**Who it is for**
- Colleges, schools and hobby clubs that teach robot navigation. Our dealers sell it as a working machine that students can open, rewire and extend.
- The product is a small tracked robot that maps rooms by lidar, streams video and shows its map on a touch screen.

**What it must do**
- Drive at 0.2 m/s or more, turn on the spot, climb a 10° ramp and cross 10 mm door sills.
- Scan all round at least 5 times a second, to 6 m. Narrow blind spots are acceptable.
- Let the user aim the camera 30° up and down and 80° to each side. It must hold its aim while driving.
- Run for 2 hours at an average of 30 W on a 12 V class battery, changed without tools.
- Stop everything from one switch on the outside.

**Limits**
- 350 mm long, 280 mm wide and 350 mm high, leads included, to fit a classroom cupboard.
- 4 kg at most, so that a student can lift it.
- A 10 N push anywhere on the screen must neither crack nor tip it.
- Dry indoor use, 5 to 40 °C.
- Class 1 laser (IEC 60825-1). Battery under 100 Wh, for easier shipping.

**What it must fit**
- Jetson Nano developer kit: 100 x 80 mm, M2.5 holes at 86 x 58 mm, 5 V through a 5.5 x 2.1 mm jack.
- 7 inch HDMI touch screen: M3 holes at 156 x 115 mm.

**Volume, cost and supply**
- 1,000 a year.
- Mid-priced: cost matters, but dealers expect a solid machine and spare parts.
- We assemble and test in our own workshop. Regular suppliers offer machining, casting, plastics moulding, printing, sheet metal, tube work, cutting, electronics assembly, finishing and catalogue parts.

## Design

Positions are x forward from the sprocket axis, y to the left and z up from the floor, in mm.

**1. What the tracks must pull**

I size the drive at the 4 kg limit, 39 N.
- 10° ramp: 39 x sin 10° = 6.8 N, plus an assumed 10% rolling drag of 3.9 N, gives 10.7 N.
- Turning on the spot: 169 mm of track lies on the floor and the tracks are 189 mm apart. With friction at 0.5, the scrubbing moment is 0.5 x 39.2 x 0.169 / 4 = 0.83 N m. That needs 4.4 N a track, or 6.3 N with drag.

A 12 V, 45:1 gearmotor gives 0.15 N m rated and 0.59 N m at stall. The 18-tooth sprocket moves 162 mm of track a turn, so these are 5.8 and 23 N a track. On that assumed drag, the ramp is within the rating. A turn is slightly over it, but half a turn takes about a second.

**2. Raised sprockets, rigid wheels**

A sprocket on the floor would put the robot's weight on a 4 mm gearmotor shaft. I raise its axis to z 61 and let three road wheels a side carry the weight. The shaft then sees mainly track pull. Where its flat starts, that is 23 N x 22.3 mm / 5.2 mm³ = 99 MPa at stall, plus pre-tension. Torsion, fatigue and the gearbox's side-load limit are still to be worked out. Sprung wheels would ride better, but indoor floors do not justify the pieces.

Each 37 mm wheel has two 626 bearings on an M6 screw. If one wheel a side takes everything, 20 N x 23.5 mm gives 44 MPa in the thread. The 13 mm wheel runs between guide horns 14 mm apart.

The top roller's axle sits in an upright slot. Its travel takes up just over one 9 mm pitch, so a worn track can lose a link.

**3. A chassis as wide as two motors**

The motors lie end to end. Each reaches 62 mm inward from its side plate, leaving 13 mm between them in a 142 mm wide chassis.

A moulded tub needs a large tool for 1,000 a year and freezes every hole. I use 2.28 mm 5052 sheet instead: two side plates, a top plate, hood, nose, rear panel and battery tray. The panel and motor screws are countersunk, because the left track's pin heads pass 3.1 mm from the plate.

**4. The battery balances the screen**

Two hours at 30 W is 60 Wh.
- Six cells hold 62 Wh, or 56 Wh after 10% losses: too little.
- Twelve hold 124 Wh: over the shipping limit.
- Nine, three in series, hold 11.1 V x 8.4 Ah = 93 Wh.

The 450 g pack lies low in front, centred at x 171. About the rear road wheel it gives 4.4 N x 140 mm = 618 N mm. A 10 N push on the glass's rear edge gives 602 N mm. The rest of the robot adds margin.

**5. Lidar between the decks, screen on top**

An upright screen would hide a wide sector of the scan. A lidar on top would see more, but its turning head would stand beside students' fingers, with the camera in its view. I put it under the upper deck and accept shadows. Sixty millimetres of posts leave 10.5 mm over its cap. A front post hides at least 4.7 / 45 rad = 6° from the laser and again from the lens.

Both decks are 4 mm cast acrylic, which insulates the boards and needs only laser cutting. The 45 mm standoffs leave 5.5 mm over the computer's heat sink.

**6. Turning the lidar head**

Power crosses to the head by coils in the hollow hub, so the motor stands aside and drives by a round belt, 5.9:1. Ten turns a second needs about 3,500 rpm from a 4,500 rpm motor. Spinning a 50 g head of 28.7 mm radius up in one second takes about 0.0013 N m, against an estimated 0.004 rated.

The 6803 bearing is pressed 0.09 mm tight into ABS. At 40 °C about 0.055 mm of that remains.

**7. A camera set by hand**

The robot can turn itself, so servos add little. Two squeezed silicone washers should hold the tilt with about 80 N mm; the 40 g camera needs 0.39 N x 33 mm = 13 N mm. A squeezed O-ring holds the swivel. Stops allow 35° up, 90° each way and, with the camera straight ahead, 40° down.

**8. Power, leads and the stop**

The driver board hangs under the lower deck, behind the heat sink. Its 5 V converter gives 4 A; computer, screen, camera, lidar and encoders take about 3 A. The battery plug is 7.4 x 5.0 mm, so it cannot enter the computer's 5 V jack.

A rocker switch in the rear panel opens the main transistors and cuts every rail. Leads on the left loop more than 10 mm above the track.

**Making**
- **Chassis sheet:** laser-cut, bent except for the flat top plate, and blue anodised. The cross panels' flange holes sit 8 mm down, clear of the bends, and take clinch nuts.
- **Sprocket discs:** laser-cut from the same sheet, then countersunk.
- **Couplings:** turned 6061, with milled flats.
- **Wheels:** 10,000 a year justify a mould. They are glass-filled nylon, with bearing seats bored afterwards.
- **Lidar and camera housings:** moulded ABS, with draft and thin walls. The lidar's bearing fits are machined.
- **Lidar pulley:** turned brass.
- **Driver board:** FR4. Its power circuits are outlined, but their components and the controller are still to be chosen and modelled.
- **Bought:** tracks, gearmotors, bearings, ranging set, camera module, computer, screen, battery, switch, leads and fasteners.

**Assembly and service**
1. Screw the motors to the side plates and join these by the four cross panels.
2. Bolt on the wheels, then the couplings and sprockets.
3. Wrap and pin the tracks, then raise the top rollers.
4. Fit the top plate and computer.
5. Build the lower deck with driver board and lidar, and set it on its standoffs.
6. Add the upper deck and camera, lay the camera lead, then fit the screen over it.
7. Slide in the battery from below, strap it and plug in the leads.

**Check against the brief**
- **Size:** met. About 310 x 249 x 314 mm, with leads and the camera at its highest.
- **Mass:** met, 3.5 kg.
- **Speed:** met on the level, 0.27 m/s at 100 rpm. At rated load with the battery down to 9.9 V it is about 0.2 m/s, with nothing to spare.
- **Ramp:** pull not shown, as 10.7 N of a rated 11.6 N rests on assumed drag, to be measured. Grip is to be tested, and so is a long climb at 40 °C, where the motors' 1.1 A resettable fuses hold less current.
- **Turning:** pull met for short turns at the assumed friction, with 6.3 N a track against 5.8 N rated and 23 N at stall. To be tested on carpet. Each motor's resettable fuse holds 1.1 A, so long turns may trip it.
- **Sills:** clearance met, 15 mm under the side plates. Climbing to be tested.
- **Scan:** met, 8 m by the ranging set's rating and 10 turns a second by the belt drive, with shadows from posts and leads.
- **Camera angles:** met, even over the foot's corner, which stops it at about 35° down. Holding aim while driving is to be tested.
- **Running time:** met, 93 x 0.9 / 30 = 2.8 h.
- **Battery:** met, 93 Wh. It changes without tools, but from underneath and with its lead threaded through the chassis, so the robot must be lifted or laid over.
- **Screen push:** met for tipping and both decks. The upper sees 6 x 10 N x 35 mm / (19 x 4² mm³) = 7 MPa, the lower 6 x 12 N x 25 mm / (24 x 4² mm³) = 5 MPa; tripled at a hole, that is 21 of cast acrylic's 70 MPa. The bought screen's glass and corner mounts are to be tested.
- **Stop:** met. It also cuts the computer without a shutdown, so its files must be made to survive that.
- **Temperature:** bearing fits not shown until bore tolerances, creep and the nylon's swelling are added. Computer cooling under the deck is to be tested.
- **Laser:** met by the bought set's class 1 rating.
- **Computer and screen fit:** met, with holes at 86 x 58 and 156 x 115 mm and a 5.5 x 2.1 mm plug.
- **Extending:** met by screwed decks, plug-in leads and a 26-pin header.
- **Spares:** list still to be drawn up, with the glued camera head as one item.
- **Cost:** not costed; parts and tooling must be priced.

Other weak spots: the film antennas lie on aluminium, which detunes them, so they must move to an acrylic deck, and radio range needs a test. The camera's 8 mm plug cannot pass the 5 mm gap under the screen, so replacing the camera means lifting the screen. The set screw on the motor shaft needs a stall test.

design.py (build123d, millimetres) builds the pieces and their assembly, and ends with product, the parts list, where each made piece names the folder of its shop programs. Part 1 of 3:

FILE: design.py
"""Tracked lidar mapping robot: aluminium tank chassis, two acrylic decks, lidar, touch screen and camera.

x runs forward from the sprocket axis, y to the robot's left, z up from the floor.
"""
import functools
import math

from build123d import *


# ---------------------------------------------------------------- chassis
SHEET = 2.28
BEND_OUT = 2 * SHEET  # outside radius of every bend
SIDE_Y = 71  # outer face of the side plates
INNER_Y = SIDE_Y - SHEET
WEB_Y = INNER_Y - BEND_OUT  # where a cross panel starts to bend into its flanges
TOP_Z = 120
FLANGE_Z = TOP_Z - SHEET
TOP_X = (-14, 135)
TOP_HALF = 67
TOP_SCREWS = [(x, s * 60) for s in (-1, 1) for x in (-2, 122)]
M3_HOLE, M25_HOLE, M6_HOLE, CLINCH_HOLE, M3_SINK = 3.2, 2.7, 6.4, 4.2, 5.6
FLANGE_DEPTH, FLANGE_HOLE = 14, 8  # flanges of the cross panels, from the panel's face; the holes clear the bend
HOOD_AT, HOOD_LENGTH, HOOD_HOLES = (143.5, 90.5), 64, (11, 37)
NOSE_AT, NOSE_SLOPE, NOSE_HOLES = (205, 90.5), 54, (12, 25)
REAR_AT, REAR_SLOPE, REAR_LENGTH, REAR_HOLES = (-46, 51), 81, 31, (9.5, 21)
TRAY_AT, TRAY_LENGTH, TRAY_HOLES = (204, 35.5), 66, (7, 26)
TRAY_WALLS, TRAY_WALL_HALF, FINGER_HOLE = (26, 9), 55, (50, 22)  # heights of the guard ahead of the battery and the lip behind it; place and size of the hole
SWITCH_Y, SWITCH_CUT = -53, (19.4, 13)  # cut-out for a 21 x 15 rocker switch
GRILLE_PITCH, GRILLE_SLOT, GRILLE_LENGTHS = 7.6, 3.4, (77, 86, 77)

# ---------------------------------------------------------------- running gear
TRACK_Y, TRACK_WIDTH, LINKS, PITCH = 94.5, 40, 71, 9  # the pitch is that of the chain under pull
KNUCKLE_R, CLEAT, HORN, HORN_Y, HORN_T = 1.8, 0.8, 4.5, 7, 1.6
LINK_PLAY = 0.3
LEAD_KNUCKLES = [(-15.7, -8.2), (-2.6, 2.6), (8.2, 15.7)]
TRAIL_KNUCKLES = [(-20, -16), (-7.9, -2.9), (2.9, 7.9), (16, 20)]
PIN_D, PIN_LENGTH, PIN_HOLE = 1.7, 39.5, 1.9  # a pin is knurled and pressed into the trailing knuckles, and turns in the leading ones
PIN_HEAD, PIN_PLAY = (2.6, 0.4), (PIN_HOLE - PIN_D) / 2  # a link is moulded shorter than the pitch by this play
WHEEL_R, WHEEL_W, WHEEL_WALL = 18.5, 13, 2.2
BEARING_BORE, BEARING_OD, BEARING_W = 6, 19, 6  # 626 ball bearing
SHIM_D = 12
WHEEL_SEAT, SEAT_EDGE, WHEEL_WEB = BEARING_OD - 0.08, 0.4, SHIM_D + 0.6  # the web's bore centres the shim for the axle
SPACER = TRACK_Y - WHEEL_W / 2 - SIDE_Y
ROAD_Z = CLEAT + 2 * KNUCKLE_R + WHEEL_R
ROAD_X = (31, 112, 200)
IDLER = (228, 57)
ROLLER_X, ROLLER_SLOT = 94.5, (70, 96)  # the slot takes up 9.5 mm of track, so a worn one is shortened by a link
SPROCKET = (0, 61)
TEETH, TOOTH_ROOT, TOOTH_TIP = 18, 4.4, 2.6
PITCH_R = PITCH / 2 / math.sin(math.pi / TEETH)
ROOT_R, TIP_R = PITCH_R - KNUCKLE_R - 0.25, 26.8
POST_R, POST_LENGTH = 13, 22  # three posts part the two discs of a sprocket
DISC_Y = POST_LENGTH / 2 + SHEET / 2
HUB_D, HUB_FROM, SPIGOT_D, SPIGOT_FLATS, SPIGOT_H = 11, 1.2, 7.5, 6, 2
HUB_LENGTH = TRACK_Y + POST_LENGTH / 2 - SIDE_Y - HUB_FROM
SHAFT_D, SHAFT_FLAT, SHAFT_LENGTH, SHAFT_BORE, GRUB_AT = 4, 3.5, 12, 12, 4.5
MOTOR_D, MOTOR_BOSS, MOTOR_HOLES, GEARBOX, MOTOR_CAN, ENCODER = 25, 7, 17, 21, 31, 11  # 25 mm gearmotor face

# ---------------------------------------------------------------- decks
ACRYLIC = 4
STANDOFF, SHORT_POST, LONG_POST, POST_FLATS = 45, 25, 35, 4.7
DECK_Z = TOP_Z + STANDOFF
DECK_TOP = DECK_Z + ACRYLIC
UPPER_Z = DECK_TOP + SHORT_POST + LONG_POST
UPPER_TOP = UPPER_Z + ACRYLIC
STANDOFFS = [(126, -43), (126, 43), (10, -54), (-7, 51)]  # the left rear one stands behind the computer
FRONT_POSTS = [(87, -45), (87, 45)]
REAR_POSTS = [(-31, -59), (-31, 59)]

# ---------------------------------------------------------------- electronics
PCB, BOARD_POST = 1.6, 15
COMPUTER_AT = (0, -4, TOP_Z + BOARD_POST)
COMPUTER_SIZE = (100, 80)
COMPUTER_HOLES = [(x, y) for x in (10, 96) for y in (4, 62)]  # Jetson Nano developer kit, 86 x 58
COMPUTER_POSTS = [(COMPUTER_AT[0] + x, COMPUTER_AT[1] + y) for x, y in COMPUTER_HOLES]
JACK_X, JACK_Z, HDMI_X, HDMI_Z, USB_X, USB_Z, LAN_X = 93.5, 8, 76, 5.2, (57, 39), (5.2, 13.7), 21
DRIVER_AT = (-17, 0, DECK_Z - BOARD_POST - PCB)
DRIVER_SIZE, DRIVER_CORNER = (52, 86), 3
DRIVER_HOLES = [(x, y) for x in (-22, 22) for y in (-39, 39)]
DRIVER_POSTS = [(DRIVER_AT[0] + x, DRIVER_AT[1] + y) for x, y in DRIVER_HOLES]
HEADER_AT, HEADER_PAIRS, INERTIAL_AT = (0, 39), 13, (22.5, 19.5)  # on the driver board
SCREEN_SPACER = 5
SCREEN_AT = (17.5, 0, UPPER_TOP + SCREEN_SPACER)
SCREEN_HOLES = [(x, y) for x in (-57.5, 57.5) for y in (-78, 78)]  # 7 inch HDMI screen board
SCREEN_SCREWS = [(SCREEN_AT[0] + x, y) for x, y in SCREEN_HOLES]
SCREEN_HALF, PANEL_X, PANEL_LENGTH, PANEL_H = 82, 3, 100, 4.8
SCREEN_HDMI_X, SCREEN_USB_X = 41, (-27, -13)
HDMI_SHELL, USB_SHELL, MICRO_SHELL = (14, 4.5), (12, 4.5), (6.9, 1.9)  # HDMI type A, USB-A and micro-B plugs
COMPUTER_BARREL, BATTERY_BARREL = (5.5, 9), (7.4, 11)  # DC plugs 5.5 x 2.1 and 7.4 x 5.0: diameter, and depth in the jack
GRIP = 0.02
SINK_SCREWS, SINK_Z, FIN_Z = [(x, y) for x in (37.6, 68.4) for y in (8.5, 38.5)], 7.6, 11.5
CELL_D, TAPE = 18.6, 2
BATTERY_AT = (TRAY_AT[0] - TRAY_LENGTH / 2, 0, TRAY_AT[1] + SHEET + TAPE)  # between the tray's walls
BATTERY_LENGTH, BATTERY_PAD, BATTERY_PAD_Y = 68, (60, 20), 26
BATTERY_HALF = 2.5 * CELL_D
STRAP_X, STRAP_WIDTH, STRAP_T, STRAP_SLOT = 24, 20, 1.2, 3  # its place is taken from the tray's front
ANTENNAS = [(115, 18, 0), (0, -14, 90)]

# ---------------------------------------------------------------- lidar
LIDAR_X, LIDAR_POST, LIDAR_LEG = 83.5, 18, 4.4
LIDAR_Z = DECK_TOP + LIDAR_POST + PCB + LIDAR_LEG  # underside of the base; the heights below start here
LIDAR_R, LIDAR_PLATE, LIDAR_WALL = 28.7, 2, 1.5
LIDAR_FEET = [(36, -17.5), (36, 17.5), (-37, 0)]
LIDAR_EAR, EAR_TOPS = 4, (8, 8, 5)
SPIN_X, SPIN_D, SPIN_LENGTH, SPIN_HOLES, SPIN_SHAFT = 44, 24.4, 16, 17, 2  # its flat can motor
SPIN_SEAMS = (-3, 2 - SPIN_LENGTH)  # under its top, and round its end cap
COVER_TOP, COVER_HOLE = 9.5, 23  # the cover overlaps the rotor's rim, so that the head cannot lift out
RING_BORE, RING_INNER, RING_OD, RING_W, RING_Z = 17, 19.9, 26, 5, -1  # 6803 ball bearing
RING_SEAT, RING_HUB = RING_OD - 0.09, RING_BORE + 0.08  # still tight at 0 and at 50 C
BELT_D, BELT_Z, ROTOR_PITCH_R, PULLEY_PITCH_R, PULLEY_W = 1.5, 5.1, 23.5, 4, 4.4
ROTOR_R, ROTOR_TOP, RANGER_Z, RANGER_T = 25, 7.4, 11.5, 1.2
CAP_Z, CAP_TOP, CAP_SCREW_R, SCAN_Z, EYE_Y, EYE_D = 10, 25.5, 19.5, 17.5, 11, 8.4
VANE_R, VANE_T, VANE_TOP = 18, 1, 5  # the ring of teeth that gives the head's angle
SENSOR_SIZE, SENSOR_SLOT, SENSOR_Z = (5, 3), 2, (2.6, 6)
COIL_D = 11
HEAD_TURN = -25

# ---------------------------------------------------------------- camera
CAMERA_X = 110
FOOT_Z = UPPER_TOP + TAPE
FOOT_BACK, FOOT_FRONT, FOOT_HALF, FOOT_H = -8, 24, 15, 10
STEM_D, STEM_SEAT, STEM_RING, STEM_WASHER = 6.5, 4.4, 1.5, 0.8
STEM_LENGTH = STEM_SEAT + STEM_RING - 0.35  # the screw squeezes the friction ring by 0.35
FORK_HALF, FORK_EAR, FORK_LENGTH, FORK_PLATE, PIVOT_H, EAR_NOTCH = 10, 3, 13, 2.2, 7, (1.8, 0.8)
PIVOT_D, PIVOT_EYE, PIVOT_SINK = 2, 2.2, 3.8  # an M2 screw draws the ears together
TILT_WASHER, TILT_GAP = (7, 1), 0.75  # it squeezes two silicone washers by a quarter, with 50 N, and they hold 80 N mm
PIVOT_Z = FOOT_Z + FOOT_H + PIVOT_H
CAMERA_TILT = 10
SHELL_WALL, LENS_Z, LENS_D, BARREL_D = 1.8, 33, 13.6, 12
MODULE_X, MODULE_SIZE = 1, (30, 25)
SHELL_PINS = [(-7.5, 40), (19, 17.5), (-7, 24)]
# Facets of the left half of the head, three corners each: x forward, y out and z up from the pivot.
SHELL_FACETS = [
    ((0, 19.5, 0), (10, 19.5, 0), (0, 19.5, 10)),  # side
    ((19.5, 17, 43.7), (8, 19.5, 50.2), (27, 14.7, 21)),  # cheek
    ((27, 0, 53.3), (-7, 0, 49), (8, 19.5, 50.2)),  # top
    ((8, 19.5, 50.2), (21.5, 13, 52), (19.5, 17, 43.7)),  # temple
    ((8, 19.5, 50.2), (-7, 14, 48.5), (-11.4, 19.5, 35.5)),  # rear corner
    ((-7.3, 0, 49), (-13.8, 0, 28), (-13.4, 19.5, 28)),  # upper back
    ((-13.8, 0, 28), (-13.8, 0, 20), (-13.4, 19.5, 20)),  # back
    ((-13.8, 0, 19.8), (-3.3, 0, 10), (-3, 19.5, 10.4)),  # lower back
    ((-3, 0, 10), (24, 0, 10), (-3, 19.5, 10.4)),  # underside
    ((29, 0, 21), (29, 0, 14), (27, 14.7, 21)),  # chin
    ((29, 0, 13), (26.5, 0, 10), (27, 14.5, 15)),  # under the chin
]
BROW_FACET = ((28.6, 0, 53), (28.6, 0, 42), (19.5, 17, 43.7))
JAW_FACET = ((0, 0, LENS_Z), (10, 0, LENS_Z), (0, 10, LENS_Z))  # under it the head is fuller than the brow
CREST_FACETS = [
    ((25, 0, 55.6), (0, 0, 52.2), (25, 12, 55.2)),
    ((0, 11.5, 52), (20, 12, 54.5), (0, 13, 49)),
    ((26, 0, 55.6), (26.5, 0, 52), (19.5, 12.5, 54.5)),
    ((-0.5, 0, 52), (-1.5, 0, 49), (-0.2, 12, 52)),
    ((0, 0, 44), (20, 0, 44), (0, 12, 44.3)),
]
RECESS_FACETS = [  # the recess that takes the visor
    ((20, 0, 42), (29, 0, 42), (19.5, 17, 43.7)),
    ((19.2, 0, 43.7), (18.8, 17, 43.7), (14, 17.5, 33)),
    ((28.4, 0, 22.4), (27, 14.7, 20.8), (14, 17.5, 33)),
]
CHEEK_GROOVE = ((12.3, 32.5), (25, 20.6), 1)  # under the visor: its two ends and its width
VISOR_RIDGE, VISOR_HALF, VISOR_WALL = 28.2, 16.7, 1.6
VISOR_ROWS = [(20, 1.7), (45, 11.2)]  # height, and how far the face has fallen back 20 from the ridge
VISOR_SIDE = ((20.4, 15, 43.5), (26.5, 12.8, 22.6), (15.5, 16.8, 33))
DRAFT = 1
SLOPE = math.tan(math.radians(DRAFT))

UP = (Align.CENTER, Align.CENTER, Align.MIN)
SIDES = (-1, 1)  # right, left
cached = functools.cache


# ================================================================ helpers
def outline(corners):
    """A face through corners (x, y) or (x, y, radius)."""
    points = [c[:2] for c in corners]
    area = sum(a[0] * b[1] - b[0] * a[1] for a, b in zip(points, points[1:] + points[:1]))
    with BuildSketch() as face:
        Polygon(*(points if area > 0 else points[::-1]), align=None)
        for x, y, radius in (c for c in corners if len(c) == 3):
            fillet(face.vertices().sort_by_distance((x, y, 0))[0], radius)
    return face.sketch


def both_sides(half):
    """The corners of an outline that is symmetric about the x axis, from those of its left half."""
    return half + [(c[0], -c[1], *c[2:]) for c in reversed(half) if c[1]]


def slot(start, end, width):
    """A slot between the centres of its two round ends."""
    return SlotCenterPoint(tuple((a + b) / 2 for a, b in zip(start, end)), end, width, mode=Mode.PRIVATE)


def turned(profile):
    """A solid of revolution about z, from corners (r, z) or (r, z, radius)."""
    return revolve(Plane.XZ * outline(profile), Axis.Z, mode=Mode.PRIVATE)


def block(x, y, z):
    """A box between the pairs of limits."""
    return Solid.make_box(x[1] - x[0], y[1] - y[0], z[1] - z[0], Plane((x[0], y[0], z[0])))


def peg(start, way, diameter, length, draft=0):
    """A cylinder from start along way; with draft it narrows toward its end."""
    plane, end = Plane(start, z_dir=way), diameter / 2 - length * math.tan(math.radians(draft))
    return Solid.make_cone(diameter / 2, end, length, plane) if draft else Solid.make_cylinder(diameter / 2, length, plane)


def faceted(facets, inside, inset=0, y=(0, 30)):
    """The convex solid that the facets shut in round the point inside, with each facet set in by inset."""
    solid = block((-30, 40), y, (0, 70))
    for a, b, c in facets:
        normal = (Vector(b) - Vector(a)).cross(Vector(c) - Vector(a)).normalized()
        normal *= math.copysign(1, normal.dot(Vector(a) - Vector(inside)))
        solid = solid.split(Plane(Vector(a) - normal * inset, z_dir=normal), Keep.BOTTOM)
    return solid


def paired(facets):
    return facets + [tuple((x, -y, z) for x, y, z in facet) for facet in facets]


def facing(point, way):
    """The place at point whose z axis points along way."""
    return Plane(point, x_dir=(0, 1, 0) if way[0] else (1, 0, 0), z_dir=way).location


def across(x, y, z, side):
    """The place on the robot's right or left side whose z axis points outward."""
    return facing((x, side * y, z), (0, side, 0))


# ================================================================ track path
def link_heading(pin, wheel, hand):
    """The way in which a taut link leaves a pin: along the tangent to a wheel, or into the sprocket's next gap."""
    x, z, r = wheel
    reach = math.dist(pin, (x, z))
    if (x, z) == SPROCKET and reach < math.hypot(r, PITCH):
        aside = math.acos((reach**2 + PITCH**2 - r**2) / (2 * reach * PITCH))
    else:
        aside = math.asin(min(1, r / reach))
    return math.atan2(z - pin[1], x - pin[0]) - hand * aside


def laid_round(start, wheels, hand):
    """The pins from start round each wheel (x, z, radius), until the last one comes in sight; hand is 1 over the nose and -1 over the tail."""
    pins = [start]
    for wheel, following in zip(wheels, wheels[1:]):
        while hand * math.sin(link_heading(pins[-1], following, hand) - (way := link_heading(pins[-1], wheel, hand))) > 0:
            pins.append((pins[-1][0] + PITCH * math.cos(way), pins[-1][1] + PITCH * math.sin(way)))
    return pins


def track_pins(roller_z):
    """The pins of one track, with the first once more at the end, and the slack that is left between the top roller and the sprocket."""
    rim = WHEEL_R + KNUCKLE_R
    start, roller = (ROAD_X[0] - PITCH / 2, ROAD_Z - rim), (ROLLER_X, roller_z, rim)
    tail = laid_round(start, [(ROAD_X[0], ROAD_Z, rim), (*SPROCKET, PITCH_R), roller], -1)
    nose = laid_round(start, [(ROAD_X[-1], ROAD_Z, rim), (*IDLER, rim), roller, (*tail[-1], 0)], 1)
    links = LINKS + 2 - len(nose) - len(tail)
    span = [tuple(a + (b - a) * k / links for a, b in zip(nose[-1], tail[-1])) for k in range(1, links)]
    return nose + span + tail[::-1], links * PITCH - math.dist(nose[-1], tail[-1])


def tension():
    """The height at which the top roller, pushed up its slot, takes the slack out of the track."""
    low, high = ROLLER_SLOT
    for _ in range(30):
        middle = (low + high) / 2
        low, high = (middle, high) if track_pins(middle)[1] > 0 else (low, middle)
    return middle


ROLLER_Z = tension()
PINS = track_pins(ROLLER_Z)[0]
WHEELS = [*((x, ROAD_Z) for x in ROAD_X), IDLER, (ROLLER_X, ROLLER_Z)]
SEATED_PIN = min(PINS, key=lambda pin: math.dist(pin, (SPROCKET[0] - PITCH, SPROCKET[1] + PITCH_R)))
TOOTH_ANGLE = math.degrees(math.atan2(SEATED_PIN[1] - SPROCKET[1], SEATED_PIN[0] - SPROCKET[0])) - 180 / TEETH

# ================================================================ chassis
PANELS = {  # each cross panel's place, and the holes along its flanges
    "Hood": (Pos(HOOD_AT[0], 0, HOOD_AT[1]), HOOD_HOLES),
    "Nose panel": (Pos(NOSE_AT[0], 0, NOSE_AT[1]) * Rot(0, NOSE_SLOPE, 0), NOSE_HOLES),
    "Rear panel": (Pos(REAR_AT[0], 0, REAR_AT[1]) * Rot(0, -REAR_SLOPE, 0), REAR_HOLES),
    "Battery tray": (Pos(TRAY_AT[0], 0, TRAY_AT[1]) * Rot(0, 180, 0), TRAY_HOLES),
}
PANEL_SCREWS = [(p.X, p.Z) for place, holes in PANELS.values() for x in holes for p in [(place * Pos(x, 0, -FLANGE_HOLE)).position]]
MOTOR_SCREWS = [(SPROCKET[0] + s * MOTOR_HOLES / 2, SPROCKET[1]) for s in SIDES]


def bend(x, y, z):
    """A square bend along x between the limits x, about the line (y, z), from the top round to +y."""
    with BuildSketch(Plane.YZ.offset(x[0])) as section:
        with Locations((y, z)):
            Circle(BEND_OUT)
            Circle(BEND_OUT - SHEET, mode=Mode.SUBTRACT)
            Rectangle(BEND_OUT, BEND_OUT, align=Align.MIN, mode=Mode.INTERSECT)
    return extrude(section.sketch, x[1] - x[0], dir=(1, 0, 0), mode=Mode.PRIVATE)


def side_profile():
    knee = FLANGE_Z - BEND_OUT
    rear, front = TOP_X[0] + 1, TOP_X[1]
    with BuildSketch() as profile:
        add(outline([
            (rear, knee), (rear, knee - 11), (13, knee - 10, 3), (12, 95, 3), (-41, 82.5, 4), (-46.5, 49, 4),
            (ROAD_X[0], 18), (62, 28, 15), (82, 28, 15), (ROAD_X[1], 18), (140, 28, 15), (172, 28, 15), (ROAD_X[2] + 3, 17.5),
            (IDLER[0] + 7, IDLER[1] - 5.5), (IDLER[0], IDLER[1] + 8), (220, 65.5, 3), (202, 89.5, 2), (149, 89.5, 6), (122, 108, 3), (front, knee - 1.5), (front, knee),
        ]))
        with Locations((rear, knee - 5.5)):
            Circle(5.5)  # hinge ear
        with Locations(*WHEELS[:3]):
            Circle(7.5)
        with Locations(IDLER):
            Circle(9)
        add(outline([(40, 54, 3), (83, 54, 3), (89, 70.5, 3), (46, 70.5, 4)]), mode=Mode.SUBTRACT)
        add(outline([(103, 54, 3), (158, 54, 3), (165, 70.5, 4), (101, 70.5, 3)]), mode=Mode.SUBTRACT)
        add(outline([(90, 106.5, 2), (116, 106.5, 3), (134, 92.5, 2), (106, 94.5, 3)]), mode=Mode.SUBTRACT)
        add(slot((ROLLER_X, ROLLER_SLOT[0]), (ROLLER_X, ROLLER_SLOT[1]), M6_HOLE), mode=Mode.SUBTRACT)
        with Locations(*WHEELS[:4]):
            Circle(M6_HOLE / 2, mode=Mode.SUBTRACT)
        with Locations(SPROCKET):
            Circle(MOTOR_BOSS / 2 + 0.15, mode=Mode.SUBTRACT)
        with Locations((rear, knee - 6), (90, 42)):
            Circle(M3_HOLE / 2, mode=Mode.SUBTRACT)  # spare holes
    return profile.sketch


@cached
def make_left_side_plate():
    start, end, edge = TOP_X[0] + 1, TOP_X[1], SIDE_Y - BEND_OUT
    with BuildPart() as plate:
        extrude(Plane.XZ.offset(-SIDE_Y) * side_profile(), SHEET, dir=(0, -1, 0))
        add(bend((start, end), edge, FLANGE_Z - BEND_OUT))
        with BuildSketch(Plane.XY.offset(FLANGE_Z)):
            add(outline([(start, edge), (start, 54.5, 2), (4, 54.5, 2), (6, 62.5, 2), (113, 62.5, 2), (115, 54.5, 2), (end, 54.5, 2), (end, edge)]))
            with Locations(*TOP_SCREWS[2:]):
                Circle(CLINCH_HOLE / 2, mode=Mode.SUBTRACT)
        extrude(amount=-SHEET)
        with Locations(*(across(x, SIDE_Y, z, 1) for x, z in PANEL_SCREWS + MOTOR_SCREWS)):
            CounterSinkHole(M3_HOLE / 2, M3_SINK / 2, SHEET, 90)
    return plate.part


@cached
def make_right_side_plate():
    return mirror(make_left_side_plate(), Plane.XZ)


def cross_panel(web, start, end, holes, cut_back=0):
    """A panel under z = 0 with a flange down each side from start to end, which takes clinch nuts."""
    with BuildPart() as panel:
        extrude(web, SHEET, dir=(0, 0, -1))
        with BuildSketch(Plane.XZ.offset(-INNER_Y)):
            add(outline([(start, -BEND_OUT), (start, -FLANGE_DEPTH, 2), (end - cut_back, -FLANGE_DEPTH, 2), (end, -BEND_OUT)]))
            with Locations(*((x, -FLANGE_HOLE) for x in holes)):
                Circle(CLINCH_HOLE / 2, mode=Mode.SUBTRACT)
        flange = extrude(amount=SHEET, mode=Mode.PRIVATE) + bend((start, end), WEB_Y, -BEND_OUT)
        add([flange, flange.mirror(Plane.XZ)])
    return panel.part


def grille(middle):
    with BuildSketch() as slots:
        for k, length in enumerate(GRILLE_LENGTHS):
            with Locations((middle + (k - 1) * GRILLE_PITCH, 0)):
                SlotOverall(length, GRILLE_SLOT, 90)
    return slots.sketch


@cached
def make_hood():
    shoulder = HOOD_LENGTH - 8
    with BuildSketch() as web:
        add(outline(both_sides([(0, WEB_Y), (shoulder, WEB_Y), (HOOD_LENGTH, 60, 3)])))
        with Locations(*((x, s * 33.5) for x in (14.5, 45.5) for s in SIDES)):
            SlotOverall(48, 3.2, 90, mode=Mode.SUBTRACT)
        with Locations(*((58, y) for y in (-42, 0, 42))):
            SlotOverall(34, 3, 90, mode=Mode.SUBTRACT)
    return cross_panel(web.sketch, 0, shoulder, HOOD_HOLES, cut_back=11)


@cached
def make_nose_panel():
    top, corner, bottom, middle = 6, 32.5, 34.5, 19.4
    with BuildSketch() as web:
        add(outline(both_sides([(2.8, 35), (top, 39), (top, WEB_Y), (corner, WEB_Y), (bottom, 60), (bottom, 50), (41.5, 0, 10)])))
        add(grille(middle), mode=Mode.SUBTRACT)
        with Locations((middle, -52), (middle, 52)):
            Circle(4, mode=Mode.SUBTRACT)  # lamp holes
    return cross_panel(web.sketch, top, corner, NOSE_HOLES)


@cached
def make_rear_panel():
    with BuildSketch() as web:
        Rectangle(REAR_LENGTH, 2 * WEB_Y, align=(Align.MIN, Align.CENTER))
        add(grille(REAR_LENGTH / 2), mode=Mode.SUBTRACT)
        with Locations((REAR_LENGTH / 2, SWITCH_Y)):
            Rectangle(*SWITCH_CUT, mode=Mode.SUBTRACT)
    return cross_panel(web.sketch, 0, REAR_LENGTH, REAR_HOLES)


@cached
def make_battery_tray():
    """Walls hold the battery fore and aft and a strap holds it down; a finger lifts it through the hole"""
    with BuildSketch() as web:
        Rectangle(TRAY_LENGTH, 2 * WEB_Y, align=(Align.MIN, Align.CENTER))
        with Locations(*((STRAP_X, s * (BATTERY_HALF + STRAP_SLOT / 2)) for s in SIDES)):
            SlotOverall(STRAP_WIDTH + 4, STRAP_SLOT, mode=Mode.SUBTRACT)
        with Locations((FINGER_HOLE[0], 0)):
            Circle(FINGER_HOLE[1] / 2, mode=Mode.SUBTRACT)
    with BuildPart() as tray:
        add(cross_panel(web.sketch, 0, TRAY_LENGTH, TRAY_HOLES))
        for x, turn, height in zip((0, TRAY_LENGTH), (90, -90), TRAY_WALLS):
            face = outline([(-TRAY_WALL_HALF, -BEND_OUT), (-TRAY_WALL_HALF, -height, 2), (TRAY_WALL_HALF, -height, 2), (TRAY_WALL_HALF, -BEND_OUT)])
            wall = extrude(Plane.XZ.offset(-BEND_OUT) * face, SHEET, mode=Mode.PRIVATE) + bend((-TRAY_WALL_HALF, TRAY_WALL_HALF), 0, -BEND_OUT)
            add(Pos(x, 0, 0) * Rot(0, 0, turn) * wall)
    return tray.part


@cached
def make_top_plate():
    with BuildPart() as plate:
        with BuildSketch():
            with Locations((sum(TOP_X) / 2, 0)):
                RectangleRounded(TOP_X[1] - TOP_X[0], 2 * TOP_HALF, 2)
            for s in SIDES:
                for start, end in [((16, 63), (58, 63)), ((68, 63), (110, 63)), ((68, 35), (116, 35)), ((103, 13), (103, 28)),
                                   ((10, 9), (10, 41)), ((32, 11), (44, 11)), ((38, 27), (51, 27)), ((38, 35), (51, 35)), ((39, 55), (51, 55)), ((57, 28), (57, 42))]:
                    add(slot((start[0], s * start[1]), (end[0], s * end[1]), 3), mode=Mode.SUBTRACT)
            for x, y in STANDOFFS[:2]:
                add(slot((x, math.copysign(7, y)), (x, math.copysign(47, y)), M3_HOLE), mode=Mode.SUBTRACT)  # the front standoffs stand in these
            add(slot((82, -48), (101, -48), 3), mode=Mode.SUBTRACT)
            add(slot((77, 46), (101, 46), 10), mode=Mode.SUBTRACT)
            with Locations((73, 0)):
                RectangleRounded(19, 34, 3, mode=Mode.SUBTRACT)  # cable window
            with Locations(*TOP_SCREWS, *STANDOFFS[2:]):
                Circle(M3_HOLE / 2 + 0.1, mode=Mode.SUBTRACT)
            with Locations(*COMPUTER_POSTS):
                Circle(M25_HOLE / 2, mode=Mode.SUBTRACT)
        extrude(amount=SHEET)
    return plate.part


# ================================================================ running gear
def knuckles(x, bands):
    """Round-ended fingers about x that reach to the link's middle."""
    return [peg((x, a, 0), (0, 1, 0), 2 * KNUCKLE_R, b - a) + block(sorted((x, PITCH / 2)), (a, b), (-KNUCKLE_R, KNUCKLE_R)) for a, b in bands]


WINDOW_Y = (DISC_Y - SHEET / 2 - 0.6, DISC_Y + SHEET / 2 + 0.6)
CLEAT_X = (2.3, 4.1)
BRIDGE_Z = -1.5


def track_link():
    """Its own pin lies along y at x = PITCH, and the next link's pulls at x = 0; the wheels run on the top, the cleat points down."""
    half, gap, ground = TRACK_WIDTH / 2, KNUCKLE_R + LINK_PLAY, -KNUCKLE_R - CLEAT
    with BuildPart() as link:
        add([block((gap, PITCH - gap), (-half, half), (-KNUCKLE_R, KNUCKLE_R)), *knuckles(PIN_PLAY, LEAD_KNUCKLES), *knuckles(PITCH, TRAIL_KNUCKLES)])
        add(block((CLEAT_X[1], PITCH - gap), (-half, half), (ground, -0.7)), mode=Mode.SUBTRACT)  # valley behind the cleat
        with BuildSketch(Plane.XZ):
            add(outline([(CLEAT_X[0], -KNUCKLE_R), (CLEAT_X[0] + 0.3, ground), (CLEAT_X[1] - 0.2, ground), (CLEAT_X[1], -KNUCKLE_R)]))
        extrude(amount=half, both=True)
        with BuildSketch(Plane.XY.offset(KNUCKLE_R)):
            with Locations(*((PITCH / 2, s * (HORN_Y + HORN_T / 2)) for s in SIDES)):
                Rectangle(4, HORN_T)
        extrude(amount=HORN, taper=3)  # guide horns
        fillet(link.edges().group_by(Axis.Z)[-1].filter_by(Axis.Y), 1)
        for s in SIDES:
            window = sorted(s * y for y in WINDOW_Y)
            add(block((PIN_PLAY + KNUCKLE_R + 0.05, PITCH), window, (BRIDGE_Z, KNUCKLE_R)), mode=Mode.SUBTRACT)  # a tooth enters here
        add([peg((x, -half, 0), (0, 1, 0), bore, TRACK_WIDTH) for x, bore in ((PIN_PLAY, PIN_HOLE), (PITCH, PIN_D))], mode=Mode.SUBTRACT)
        add([peg((PITCH, -half, 0), (0, 1, 0), PIN_D, PIN_LENGTH), peg((PITCH, -half, 0), (0, -1, 0), *PIN_HEAD)])  # the pin, pressed home to its head
    return link.part


@cached
def make_track():
    """The closed chain of links and pins, as it lies round the sprocket and the five wheels; its links hinge on their pins but are drawn as one piece"""
    link = track_link().solid()
    places = [Pos(x0, 0, z0) * Rot(0, -math.degrees(math.atan2(z1 - z0, x1 - x0)), 0) for (x0, z0), (x1, z1) in zip(PINS, PINS[1:])]
    return Compound([place * link for place in places])


POCKET_R = (BEARING_OD / 2 + WHEEL_WALL, WHEEL_R - WHEEL_WALL)


@cached
def make_wheel():
    """The cored face, which looks at the chassis, lies on z = 0."""
    seat, web = WHEEL_SEAT / 2, WHEEL_WEB / 2
    with BuildPart() as wheel:
        add(turned([
            (seat + SEAT_EDGE, 0), (WHEEL_R, 0), (WHEEL_R - 0.6 * SLOPE * WHEEL_W, WHEEL_W, 0.8), (seat + SEAT_EDGE, WHEEL_W), (seat, WHEEL_W - SEAT_EDGE),
            (seat, WHEEL_W - BEARING_W), (web, WHEEL_W - BEARING_W), (web, BEARING_W), (seat, BEARING_W), (seat, SEAT_EDGE),
        ]))
        depth = WHEEL_W - WHEEL_WALL
        with BuildPart(mode=Mode.SUBTRACT):  # six pockets between ribs
            add(turned([(POCKET_R[0], 0), (POCKET_R[1], 0), (POCKET_R[1] - SLOPE * depth, depth, 0.8), (POCKET_R[0] + SLOPE * depth, depth, 0.8)]))
            rib = extrude(Plane.YZ * outline([(-0.5, 0), (0.5, 0), (0.65, depth), (-0.65, depth)]), WHEEL_R, both=True, mode=Mode.PRIVATE)
            add([rib.rotate(Axis.Z, angle) for angle in (0, 60, 120)], mode=Mode.SUBTRACT)
    return wheel.part


def sprocket_disc(inner):
    with BuildPart() as disc:
        with BuildSketch():
            Circle(ROOT_R)
            tooth = outline(both_sides([(ROOT_R - 1, TOOTH_ROOT / 2 + 0.35), (TIP_R, TOOTH_TIP / 2, 0.7)]))
            with PolarLocations(0, TEETH):
                add(tooth)
            with BuildSketch(mode=Mode.PRIVATE) as window:
                Circle(18.5)
                with Locations((-10.3, 0)):
                    Rectangle(20, 40, align=(Align.MAX, Align.CENTER), mode=Mode.INTERSECT)
                fillet(window.vertices(), 2)
            with PolarLocations(0, 3):
                add(window.sketch, mode=Mode.SUBTRACT)
            with Locations((20.3, 0)):
                Circle(1.15, mode=Mode.SUBTRACT)  # marks the teeth that line up
            if inner:
                Circle(HUB_D / 2 + 0.15, mode=Mode.SUBTRACT)
            else:
                add(spigot(0.15), mode=Mode.SUBTRACT)
        extrude(amount=SHEET)
        with Locations((0, 0, SHEET)), PolarLocations(POST_R, 3):
            CounterSinkHole(M3_HOLE / 2, M3_SINK / 2, SHEET, 90)
    return disc.part


def spigot(play=0):
    with BuildSketch() as flats:
        Circle(SPIGOT_D / 2 + play)
        Rectangle(2 * SPIGOT_D, SPIGOT_FLATS + 2 * play, mode=Mode.INTERSECT)
    return flats.sketch


@cached
def make_outer_sprocket_disc():
    return sprocket_disc(inner=False)


@cached
def make_inner_sprocket_disc():
    return sprocket_disc(inner=True)


HUB_THREAD, HUB_TAP, HUB_CORE, HUB_DRILL, HUB_EDGE, GRUB_THREAD = 4, 10, 3.3, 13, 0.4, 3
HUB_END, PILOT_D, PILOT_DEPTH = HUB_LENGTH + SPIGOT_H, SHAFT_D - 0.2, SHAFT_BORE + 0.6


def drill_point(diameter):
    """Length of a 118 degree drill's cone."""
    return diameter / 2 / math.tan(math.radians(59))


@cached
def make_coupling():
    """From the motor's shaft at z = 0 to the two flats that drive the outer disc"""
    r, bore, thread, core = HUB_D / 2, SHAFT_D / 2, HUB_THREAD / 2, HUB_CORE / 2
    with BuildPart() as hub:
        add(turned([(0, 0), (r - HUB_EDGE, 0), (r, HUB_EDGE), (r, HUB_LENGTH - HUB_EDGE), (r - HUB_EDGE, HUB_LENGTH), (0, HUB_LENGTH)]))
        extrude(Plane.XY.offset(HUB_LENGTH) * spigot(), SPIGOT_H)
        add(turned([
            (0, 0), (bore + HUB_EDGE, 0), (bore, HUB_EDGE), (bore, SHAFT_BORE), (PILOT_D / 2, SHAFT_BORE), (PILOT_D / 2, PILOT_DEPTH), (0, PILOT_DEPTH + drill_point(PILOT_D)),
        ]), mode=Mode.SUBTRACT)  # for the motor's 4 mm shaft
        add(turned([
            (0, HUB_END), (thread, HUB_END), (thread, HUB_END - HUB_TAP), (core, HUB_END - HUB_TAP), (core, HUB_END - HUB_DRILL), (0, HUB_END - HUB_DRILL - drill_point(HUB_CORE)),
        ]), mode=Mode.SUBTRACT)
        add(peg((0, 0, GRUB_AT), (1, 0, 0), GRUB_THREAD, r), mode=Mode.SUBTRACT)
    return hub.part


# ================================================================ decks
@cached
def make_lower_deck():
    with BuildPart() as deck:
        with BuildSketch():
            add(outline(both_sides([
                (136, 21, 1), (145, 21, 1), (144, 49, 6), (134, 60, 6), (110, 67, 2), (103, 59, 2), (86.5, 59, 1.5), (87, 74, 3), (66, 90, 2), (42, 73.5, 2),
                (41.5, 59.5, 1), (35, 59.5, 1), (24, 70, 3), (-38, 72, 6), (-48, 62, 6), (-50, 33, 1.5), (-43, 29, 1.5),
            ])))
            add(outline([(x, y, 1.5) for x, y in [(-16, -9), (23, -9), (23, 46), (10, 46), (10, 22), (-16, 22)]]), mode=Mode.SUBTRACT)  # the serial lead comes up here
            with Locations((DRIVER_AT[0] + HEADER_AT[0], DRIVER_AT[1] + HEADER_AT[1])):
                RectangleRounded(HEADER_PAIRS * 2.54 + 2, 10, 1.5, mode=Mode.SUBTRACT)  # plugs reach the expansion header through this, over a wider board
            with Locations((-36.5, -3)):
                RectangleRounded(5.5, 46, 1.5, mode=Mode.SUBTRACT)  # over the motor sockets
            with Locations((78, -25)):
                RectangleRounded(28, 12, 1.5, mode=Mode.SUBTRACT)  # cable window
            add(slot((59, 22), (102, 22), 4), mode=Mode.SUBTRACT)
            for s in SIDES:
                for start, end in [((58, 60), (80, 60)), ((58, 73), (76, 73)), ((LIDAR_X + LIDAR_FEET[2][0], 8), (LIDAR_X + LIDAR_FEET[2][0], 28)),
                                   ((LIDAR_X + LIDAR_FEET[0][0], 25), (LIDAR_X + LIDAR_FEET[0][0], 35))]:
                    add(slot((start[0], s * start[1]), (end[0], s * end[1]), M3_HOLE), mode=Mode.SUBTRACT)
            with Locations(*STANDOFFS, *FRONT_POSTS, *REAR_POSTS, *((x, s * y) for x, y in [(42, 44), (2, 61)] for s in SIDES), (0, -34), (-30, -35)):
                Circle(M3_HOLE / 2 + 0.1, mode=Mode.SUBTRACT)
            with Locations(*DRIVER_POSTS, *((LIDAR_X + x, y) for x, y in LIDAR_FEET)):
                Circle(1.5, mode=Mode.SUBTRACT)
        extrude(amount=ACRYLIC)
    return deck.part


@cached
def make_upper_deck():
    with BuildPart() as deck:
        with BuildSketch():
            add(outline(both_sides([
                (120, 19, 1), (127, 22, 1), (118, 32, 2), (96, 32, 4), (93, 50, 4), (83, 84, 3), (69, 84, 2), (69, 68, 2),
                (-24, 68, 2), (-33, 84, 2), (-46, 84, 3), (-46, 50, 3), (-38, 42, 3),
            ])))
            with Locations(*FRONT_POSTS, *REAR_POSTS, *SCREEN_SCREWS):
                Circle(M3_HOLE / 2 + 0.1, mode=Mode.SUBTRACT)
        extrude(amount=ACRYLIC)
    return deck.part


# ================================================================ lidar
def lidar_outline(inset=0):
    """The drum, and the nose over the motor."""
    nose = SPIN_D / 2 + 0.3 - inset
    with BuildSketch() as face:
        Circle(LIDAR_R - inset)
        add(outline(both_sides([(0, 20), (12, 25.8 - inset), (33, 15.5 - inset), (38, nose), (SPIN_X, nose)])))
        with Locations((SPIN_X, 0)):
            Circle(nose)
    return face.sketch


def lidar_ears():
    with BuildSketch() as ears:
        for x, y in LIDAR_FEET[:2]:
            add(slot((x - 1, math.copysign(14.5, y)), (x, y), 2 * LIDAR_EAR))
        add(slot((-LIDAR_R, 0), LIDAR_FEET[2], 2 * LIDAR_EAR))
    return ears.sketch


@cached
def make_lidar_base():
    seat, outer, top, bottom = RING_SEAT / 2, RING_OD / 2 + 1.8, RING_Z + RING_W, RING_Z - 1
    with BuildPart() as base:
        extrude(lidar_outline() + lidar_ears(), LIDAR_PLATE)
        add([peg((x, y, 0), (0, 0, -1), 6.6, LIDAR_LEG, DRAFT) for x, y in LIDAR_FEET])
        add([peg((0, 0, 0), (0, 0, 1), 2 * outer, top, DRAFT), peg((0, 0, 0), (0, 0, -1), 2 * outer, -bottom, DRAFT)])  # bearing housing
        add(turned([(0, bottom), (seat - 1.4, bottom), (seat - 1.4, RING_Z), (seat, RING_Z), (seat, top - SEAT_EDGE), (seat + SEAT_EDGE, top), (0, top)]), mode=Mode.SUBTRACT)
        with BuildSketch(Plane.XY.offset(LIDAR_PLATE)):
            with PolarLocations(VANE_R, 15, angular_range=337.5):
                Rectangle(VANE_T, 3.5)  # teeth for the angle sensor; the wide gap is zero
        extrude(amount=VANE_TOP - LIDAR_PLATE, taper=DRAFT)
        add([peg((x, y, LIDAR_PLATE), (0, 0, -1), M25_HOLE + 0.2, LIDAR_PLATE + LIDAR_LEG, DRAFT) for x, y in LIDAR_FEET], mode=Mode.SUBTRACT)
        with Locations((SPIN_X, 0, LIDAR_PLATE)):
            Hole(3.1)
            with GridLocations(0, SPIN_HOLES, 1, 2):
                Hole(1.1)
    return base.part


@cached
def make_belt_cover():
    height = COVER_TOP - LIDAR_PLATE
    with BuildPart() as cover:
        extrude(lidar_outline(), height, taper=DRAFT)
        fillet(cover.edges().group_by(Axis.Z)[-1], 0.6)
        for ear in lidar_ears().faces():
            extrude(ear, (EAR_TOPS[0] if ear.center().X > 0 else EAR_TOPS[2]) - LIDAR_PLATE, taper=DRAFT)
        extrude(lidar_outline(LIDAR_WALL), height - LIDAR_WALL, taper=DRAFT, mode=Mode.SUBTRACT)
        with Locations((0, 0, height)):
            Hole(COVER_HOLE)
            with Locations(*LIDAR_FEET):
                Hole(M25_HOLE / 2)
    return cover.part


def belt_groove(pitch_r, rim_r):
    """Corners (r, z) of a groove for the round belt, from its lower lip to its upper one."""
    floor = pitch_r - BELT_D / 2
    lip = 0.6 + (rim_r - floor) * math.tan(math.radians(20))
    return [(rim_r, BELT_Z - lip), (floor, BELT_Z - 0.6), (floor, BELT_Z + 0.6), (rim_r, BELT_Z + lip)]


CAP_SCREWS = [(CAP_SCREW_R * math.cos(math.radians(a)), CAP_SCREW_R * math.sin(math.radians(a))) for a in (60, 180, 300)]
RIM_Z, RIM_BORE, HUB_BORE = BELT_Z - 2.3, 21.2, RING_BORE / 2 - 1.8


@cached
def make_lidar_rotor():
    """Hub, disc and pulley rim in one"""
    hub, ring_top, under = RING_HUB / 2, RING_Z + RING_W, ROTOR_TOP - 1.8
    with BuildPart() as rotor:
        add(turned([
            (HUB_BORE, RING_Z), (hub - SEAT_EDGE, RING_Z), (hub, RING_Z + SEAT_EDGE), (hub, ring_top), (hub + 1.4, ring_top), (hub + 1.5, under),
            (RIM_BORE - 0.1, under), (RIM_BORE, RIM_Z), (ROTOR_R, RIM_Z), *belt_groove(ROTOR_PITCH_R, ROTOR_R), (ROTOR_R, ROTOR_TOP), (HUB_BORE + 0.2, ROTOR_TOP),
        ]))
        add([peg((x, y, ROTOR_TOP), (0, 0, 1), 4.8, RANGER_Z - ROTOR_TOP, DRAFT) for x, y in CAP_SCREWS])
        add([peg((x, y, RANGER_Z), (0, 0, -1), 1.8, RANGER_Z - under, 0.6) for x, y in CAP_SCREWS], mode=Mode.SUBTRACT)
        with Locations((VANE_R, 0, under)):
            Box(SENSOR_SIZE[0] + 0.6, SENSOR_SIZE[1] + 0.6, ROTOR_TOP - under, align=UP, mode=Mode.SUBTRACT)  # the angle sensor reaches through here
    return rotor.part


def lidar_eyes():
    """The openings for the laser and the lens."""
    return [peg((-LIDAR_R - 1, s * EYE_Y, SCAN_Z), (1, 0, 0), EYE_D, 8.5, DRAFT) for s in SIDES]


@cached
def make_lidar_cap():
    height, floor = CAP_TOP - CAP_Z, RANGER_Z + RANGER_T
    inner = LIDAR_R - LIDAR_WALL
    with BuildPart() as cap:
        add(turned([
            (inner, CAP_Z), (LIDAR_R, CAP_Z), (LIDAR_R - SLOPE * height, CAP_TOP, 1.5), (0, CAP_TOP),
            (0, CAP_TOP - LIDAR_WALL), (inner - SLOPE * height, CAP_TOP - LIDAR_WALL, 0.6),
        ]))
        add([peg((x, y, CAP_TOP - 1), (0, 0, -1), 7.2, CAP_TOP - 1 - floor, DRAFT) for x, y in CAP_SCREWS])  # screw wells
        add([peg((x, y, CAP_TOP), (0, 0, -1), 4.7, CAP_TOP - floor - LIDAR_WALL, 0.6) for x, y in CAP_SCREWS], mode=Mode.SUBTRACT)
        add([peg((x, y, floor), (0, 0, 1), 2.4, 2) for x, y in CAP_SCREWS], mode=Mode.SUBTRACT)
        add(lidar_eyes(), mode=Mode.SUBTRACT)
    return cap.part


PULLEY_D, PULLEY_BORE, PULLEY_GROOVE, PULLEY_FLOOR, PULLEY_EDGE = 10, SPIN_SHAFT, 2, 2 * PULLEY_PITCH_R - BELT_D, 0.3


@cached
def make_motor_pulley():
    """Pressed on the motor's shaft, chamfer first"""
    rim, bore, floor = PULLEY_D / 2, PULLEY_BORE / 2, PULLEY_FLOOR / 2
    low, high, cheeks = BELT_Z - PULLEY_W / 2, BELT_Z + PULLEY_W / 2, (BELT_Z - PULLEY_GROOVE / 2, BELT_Z + PULLEY_GROOVE / 2)
    with BuildPart() as pulley:
        add(turned([
            (bore, low + PULLEY_EDGE), (bore + PULLEY_EDGE, low), (rim - PULLEY_EDGE, low), (rim, low + PULLEY_EDGE),
            (rim, cheeks[0]), (floor, cheeks[0]), (floor, cheeks[1]), (rim, cheeks[1]), (rim, high), (bore, high),
        ]))
    return pulley.part


# ================================================================ camera
def drawn_both_ways(profile, half, taper):
    """A profile in x and z, drawn out to both sides of y = 0 with draft."""
    one = extrude(Plane.XZ * profile, half, taper=taper, mode=Mode.PRIVATE)
    return one + one.mirror(Plane.XZ)


FOOT_POCKET, POST_HALF = (13.3, 22), 7.4
SWIVEL_RANGE, SWIVEL_LUG = 90, (5.7, 4, 2.6)  # reach, width and height of the stop lug


@cached
def make_camera_foot():
    """The swivel axis is z, and the sole lies on z = 0."""
    seat = FOOT_H - STEM_SEAT
    with BuildPart() as foot:
        add(drawn_both_ways(outline([(FOOT_BACK, 0), (FOOT_FRONT - 2, 0), (FOOT_FRONT - 2, -3), (FOOT_FRONT, -3), (FOOT_FRONT, FOOT_H, 2.5), (FOOT_BACK, FOOT_H, 2.5)]), FOOT_HALF, 0.6))
        add(drawn_both_ways(outline([(FOOT_BACK + 2.6, 1.8), (11.3, 1.8), (11.3, FOOT_H - 2), (FOOT_BACK + 2.6, FOOT_H - 2)]), FOOT_HALF, -0.6), mode=Mode.SUBTRACT)
        add(peg((0, 0, 1), (0, 0, 1), 2 * POST_HALF, FOOT_H - 2))  # swivel post
        with BuildSketch():
            with Locations((sum(FOOT_POCKET) / 2, 0)):
                RectangleRounded(FOOT_POCKET[1] - FOOT_POCKET[0] - 0.4, 2 * FOOT_HALF - 4, 1)
        extrude(amount=FOOT_H - 2, taper=DRAFT, mode=Mode.SUBTRACT)
        add([peg((0, 0, 0), (0, 0, 1), 10.4, seat, DRAFT), peg((0, 0, 0), (0, 0, 1), STEM_D + 0.3, FOOT_H)], mode=Mode.SUBTRACT)
        reach, width, height = SWIVEL_LUG
        lug = block((0, 2 * reach), (-width / 2, width / 2), (FOOT_H - height - 0.2, FOOT_H))
        sweep_out = Solid.make_cylinder(reach + 0.3, height + 0.2, Plane((0, 0, FOOT_H - height - 0.2)), 2 * SWIVEL_RANGE).rotate(Axis.Z, -SWIVEL_RANGE)
        ends = [lug.rotate(Axis.Z, s * SWIVEL_RANGE) & peg((0, 0, 0), (0, 0, 1), 2 * reach + 0.6, FOOT_H) for s in SIDES]
        add([sweep_out, *ends], mode=Mode.SUBTRACT)
    return foot.part


FORK_TOP = PIVOT_H + 4
NUT_SEAT = FORK_HALF - 1.7

@cached
def make_camera_fork():
    """Its plate stands on z = 0, the stem hangs below, and the head turns on a screw between the two ears."""
    half, top = FORK_LENGTH / 2, FORK_TOP
    reach, width, height = SWIVEL_LUG
    with BuildPart() as fork:
        Box(FORK_LENGTH, 2 * FORK_HALF, FORK_PLATE, align=UP)
        side = extrude(Plane.XZ * outline([(-half, FORK_PLATE), (half, FORK_PLATE), (half - 0.3, top, 4), (0.3 - half, top, 4)]), FORK_HALF, both=True, mode=Mode.PRIVATE)
        for s in SIDES:
            inner = FORK_HALF - FORK_EAR
            ear = outline([(s * inner, FORK_PLATE), (s * FORK_HALF, FORK_PLATE), (s * (FORK_HALF - 0.1), top), (s * (inner + 0.1), top)])
            add(side & extrude(Plane.YZ * ear, half, both=True, mode=Mode.PRIVATE))
        add(block((-EAR_NOTCH[0] / 2, EAR_NOTCH[0] / 2), (-FORK_HALF, FORK_HALF), (top - EAR_NOTCH[1], top)), mode=Mode.SUBTRACT)
        with Locations(across(0, FORK_HALF, PIVOT_H, -1)):
            CounterSinkHole(PIVOT_EYE / 2, PIVOT_SINK / 2, 2 * FORK_HALF, 90)
        with BuildSketch(Plane(across(0, NUT_SEAT, PIVOT_H, 1))):
            RegularPolygon(NUTS[PIVOT_D][0] / 2 + 0.05, 6, major_radius=False)  # keeps the nut from turning
        extrude(amount=FORK_HALF - NUT_SEAT, mode=Mode.SUBTRACT)
        add([peg((0, 0, 0), (0, 0, -1), STEM_D, STEM_LENGTH, 0.6), block((0, reach - 0.1), (-width / 2, width / 2), (-height, 0))])
        add(peg((0, 0, FORK_PLATE), (0, 0, -1), 2.4, STEM_LENGTH + FORK_PLATE, 0.6), mode=Mode.SUBTRACT)
    return fork.part


HEAD_MIDDLE, CREST_MIDDLE, RECESS_MIDDLE = (5, 5, 30), (10, 5, 49), (27, 5, 33)
NECK_HALF = FORK_HALF - FORK_EAR - TILT_GAP
NECK = [(-2, 2), (2, 2), (2, 6.3), (-2, 6.3)]
COLLAR = [(-3.5, 5.8), (6, 5.8), (6, 11), (-3.5, 11)]
TILT_LUG = [(-5.6, -1.95), (-1, -1.95), (-1, 1.2), (-5.6, 1.2)]  # meets the fork when the head is tipped right back
CORD_EXIT = (-8.5, 14.8)


def head_body(inset=0):
    """The left half of the head as one solid, or the room in it."""
    brow, jaw = (faceted([*SHELL_FACETS, facet], HEAD_MIDDLE, inset) for facet in (BROW_FACET, JAW_FACET))
    return brow + jaw + faceted(CREST_FACETS, CREST_MIDDLE, inset) - faceted(RECESS_FACETS, RECESS_MIDDLE, -inset, (-1, 30))


def outward(profile, length, taper=DRAFT):
    """A profile in x and z, drawn from the parting face toward +y."""
    return extrude(Plane.XZ * profile, length, dir=(0, -1, 0), taper=taper, mode=Mode.PRIVATE).mirror(Plane.XZ)


def shell_openings():
    """For the lens, the microphone and the cord, all on the seam."""
    return [peg((10, 0, LENS_Z), (1, 0, 0), BARREL_D + 0.3, 14), peg((24, 0, 46.5), (1, 0, 0), 2.4, 6), peg((CORD_EXIT[0] + 2, 0, CORD_EXIT[1] + 2), (-1, 0, -1), 3.6, 5)]


def cheek_groove():
    with BuildSketch() as groove:
        add(slot(*CHEEK_GROOVE))
    return outward(groove.sketch, 20, 0) - faceted(SHELL_FACETS, HEAD_MIDDLE, 0.4)


@cached
def shell_half():
    board_half, board_h = MODULE_SIZE[0] / 2, MODULE_SIZE[1] / 2
    with BuildPart() as shell:
        add([head_body(), outward(outline(COLLAR), FORK_HALF), outward(outline(NECK), NECK_HALF), outward(outline(TILT_LUG), NECK_HALF - 1)])
        add(peg((0, 0, 0), (0, 1, 0), 7.4, NECK_HALF, DRAFT))  # barrel
        add(cheek_groove(), mode=Mode.SUBTRACT)
        add([head_body(SHELL_WALL), peg((0, 0, 0), (0, 1, 0), PIVOT_EYE, NECK_HALF)], mode=Mode.SUBTRACT)
        add(outward(outline([(-1.8, 7.5), (4.3, 7.5), (4.3, 13), (-1.8, 13)]), FORK_HALF - SHELL_WALL), mode=Mode.SUBTRACT)
        add([peg((x, 18.5, z), (0, -1, 0), 3.9, 18.5, 0.6) & faceted(SHELL_FACETS, HEAD_MIDDLE, 0.5) for x, z in SHELL_PINS])
        for z in (LENS_Z - board_h + 3, LENS_Z + board_h - 3):  # ribs, slotted for the module's board
            root = outline([(MODULE_X - 3, z - 0.6), (MODULE_X + PCB + 3, z - 0.6), (MODULE_X + PCB + 3, z + 0.6), (MODULE_X - 3, z + 0.6)])
            extrude(Plane.XZ.offset(-18.5) * root, 6.5, taper=DRAFT)
        add(block((MODULE_X - 0.15, MODULE_X + PCB + 0.15), (10, board_half + 0.2), (LENS_Z - board_h, LENS_Z + board_h)), mode=Mode.SUBTRACT)
        add(shell_openings(), mode=Mode.SUBTRACT)
    return shell.part


@cached
def make_left_camera_shell():
    with BuildPart() as shell:
        add(shell_half())
        add([peg((x, 0, z), (0, 1, 0), 1.7, 3) for x, z in SHELL_PINS], mode=Mode.SUBTRACT)
    return shell.part


@cached
def make_right_camera_shell():
    with BuildPart() as shell:
        add(shell_half().mirror(Plane.XZ))
        with Locations(*(facing((x, 0, z), (0, 1, 0)) for x, z in SHELL_PINS)):
            add(turned([(0, 0), (0.75, 0), (0.75, 2.3), (0.55, 2.6), (0, 2.6)]))  # these line up the seam while it is cemented
    return shell.part


def visor_body(inset=0):
    """All that lies behind the visor's face, which twists from a sharp brow to a blunt chin, and between its sides."""
    ridge = VISOR_RIDGE - inset
    sections = [Plane.XY.offset(z) * outline(both_sides([(ridge, 0), (ridge - back, 20), (5, 20)])) for z, back in VISOR_ROWS]
    return loft(sections, ruled=True, mode=Mode.PRIVATE) & faceted(paired([VISOR_SIDE]), HEAD_MIDDLE, inset, (-VISOR_HALF, VISOR_HALF))


def recess():
    half = faceted(RECESS_FACETS, RECESS_MIDDLE)
    return half + half.mirror(Plane.XZ)


@cached
def make_visor():
    with BuildPart() as visor:
        add(visor_body() & recess())
        add(visor_body(VISOR_WALL), mode=Mode.SUBTRACT)
        add(peg((20, 0, LENS_Z), (1, 0, 0), LENS_D + 0.2, 10), mode=Mode.SUBTRACT)
    return visor.part


# ================================================================ standard parts
PAN_HEADS = {2: (4, 1.6), 2.2: (4.2, 1.83), 2.5: (5, 2.1), 2.9: (5.5, 2.4), 3: (5.6, 2.4), 4: (8, 3.1), 6: (12, 4.6)}  # ISO 7045 and ISO 7049
NUTS = {2: (4, 1.6), 2.5: (5, 2), 3: (5.5, 2.4), 6: (10, 5.2)}  # ISO 4032 and ISO 7040


def cross_recess(d, top):
    wing = extrude(Plane.XZ * outline([(-0.52 * d, top), (0.52 * d, top), (0.15 * d, top - 0.45 * d), (-0.15 * d, top - 0.45 * d)]), 0.11 * d, both=True, mode=Mode.PRIVATE)
    return [wing, wing.rotate(Axis.Z, 90)]


@cached
def make_pan_screw(d, length, pointed=False):
    head, height = PAN_HEADS[d]
    tip = (0.1 * d, 0.8 * d) if pointed else (0.39 * d, 0.11 * d)
    with BuildPart() as screw:
        add(turned([(0, height), (0.28 * head, height, 0.3 * head), (head / 2, 0.55 * height, 0.12 * head), (head / 2, 0), (d / 2, 0), (d / 2, tip[1] - length), (tip[0], -length), (0, -length)]))
        add(cross_recess(d, height), mode=Mode.SUBTRACT)
    return screw.part


@cached
def make_countersunk_screw(d, length, head):
    with BuildPart() as screw:
        add(turned([(0, 0), (head / 2, 0), (d / 2, (d - head) / 2), (d / 2, 0.1 * d - length), (0.4 * d, -length), (0, -length)]))
        add(cross_recess(d, 0), mode=Mode.SUBTRACT)
    return screw.part


def make_set_screw():
    with BuildPart() as screw:
        add(turned([(0, 0), (1.5, 0), (1.5, -3.64), (1.15, -4), (0, -4)]))
        with BuildSketch():
            RegularPolygon(0.75, 6, major_radius=False)
        extrude(amount=-1.56, mode=Mode.SUBTRACT)
    return screw.part


def hexagon(flats, length):
    with BuildPart() as bar:
        Cylinder(0.59 * flats, length, align=UP)
        chamfer(bar.edges().filter_by(GeomType.CIRCLE), 0.08 * flats)
        with BuildSketch():
            RegularPolygon(flats / 2, 6, major_radius=False)
        extrude(amount=length, mode=Mode.INTERSECT)
    return bar.part


@cached
def make_nut(d, locking=False):
    flats, height = NUTS[d]
    with BuildPart() as nut:
        add(hexagon(flats, height))
        if locking:
            add(turned([(0, height), (4.7, height), (4.7, 7, 0.8), (0, 7)]))
        Cylinder(d / 2, 8, align=UP, mode=Mode.SUBTRACT)
    return nut.part


def make_clinch_nut():
    return turned([(1.5, -0.9), (CLINCH_HOLE / 2, -0.9), (CLINCH_HOLE / 2, 0), (3.15, 0), (3.15, 1.5), (1.5, 1.5)])


def make_ring(bore, outside, height):
    """A washer, shim or spacer sleeve on z = 0."""
    return turned([(bore / 2, 0), (outside / 2, 0), (outside / 2, height), (bore / 2, height)])


def make_standoff(d, flats, length, stud=0):
    """Tapped 8 deep at both ends, or with a stud under z = 0."""
    with BuildPart() as post:
        add(hexagon(flats, length))
        add(peg((0, 0, length), (0, 0, -1), d, 8), mode=Mode.SUBTRACT)
        if stud:
            add(peg((0, 0, 0), (0, 0, -1), d, stud))
        else:
            add(peg((0, 0, 0), (0, 0, 1), d, 8), mode=Mode.SUBTRACT)
    return post.part


def make_lidar_post():
    with BuildPart() as post:
        Cylinder(2.75, LIDAR_POST, align=UP)
        Cylinder(1.25, LIDAR_POST, align=UP, mode=Mode.SUBTRACT)
    return post.part


def make_outer_ring(inside, outside, width):
    """The outer ring of a ball bearing with its two shields, which lie a little deeper."""
    a, b, r = inside / 2 + 0.1, outside / 2 - 1.5, outside / 2
    return turned([(a, 0.3), (b, 0.3), (b, 0), (r - 0.3, 0), (r, 0.3), (r, width - 0.3), (r - 0.3, width), (b, width), (b, width - 0.3), (a, width - 0.3)])


def make_o_ring(bore, cord):
    return Torus((bore + cord) / 2, cord / 2)
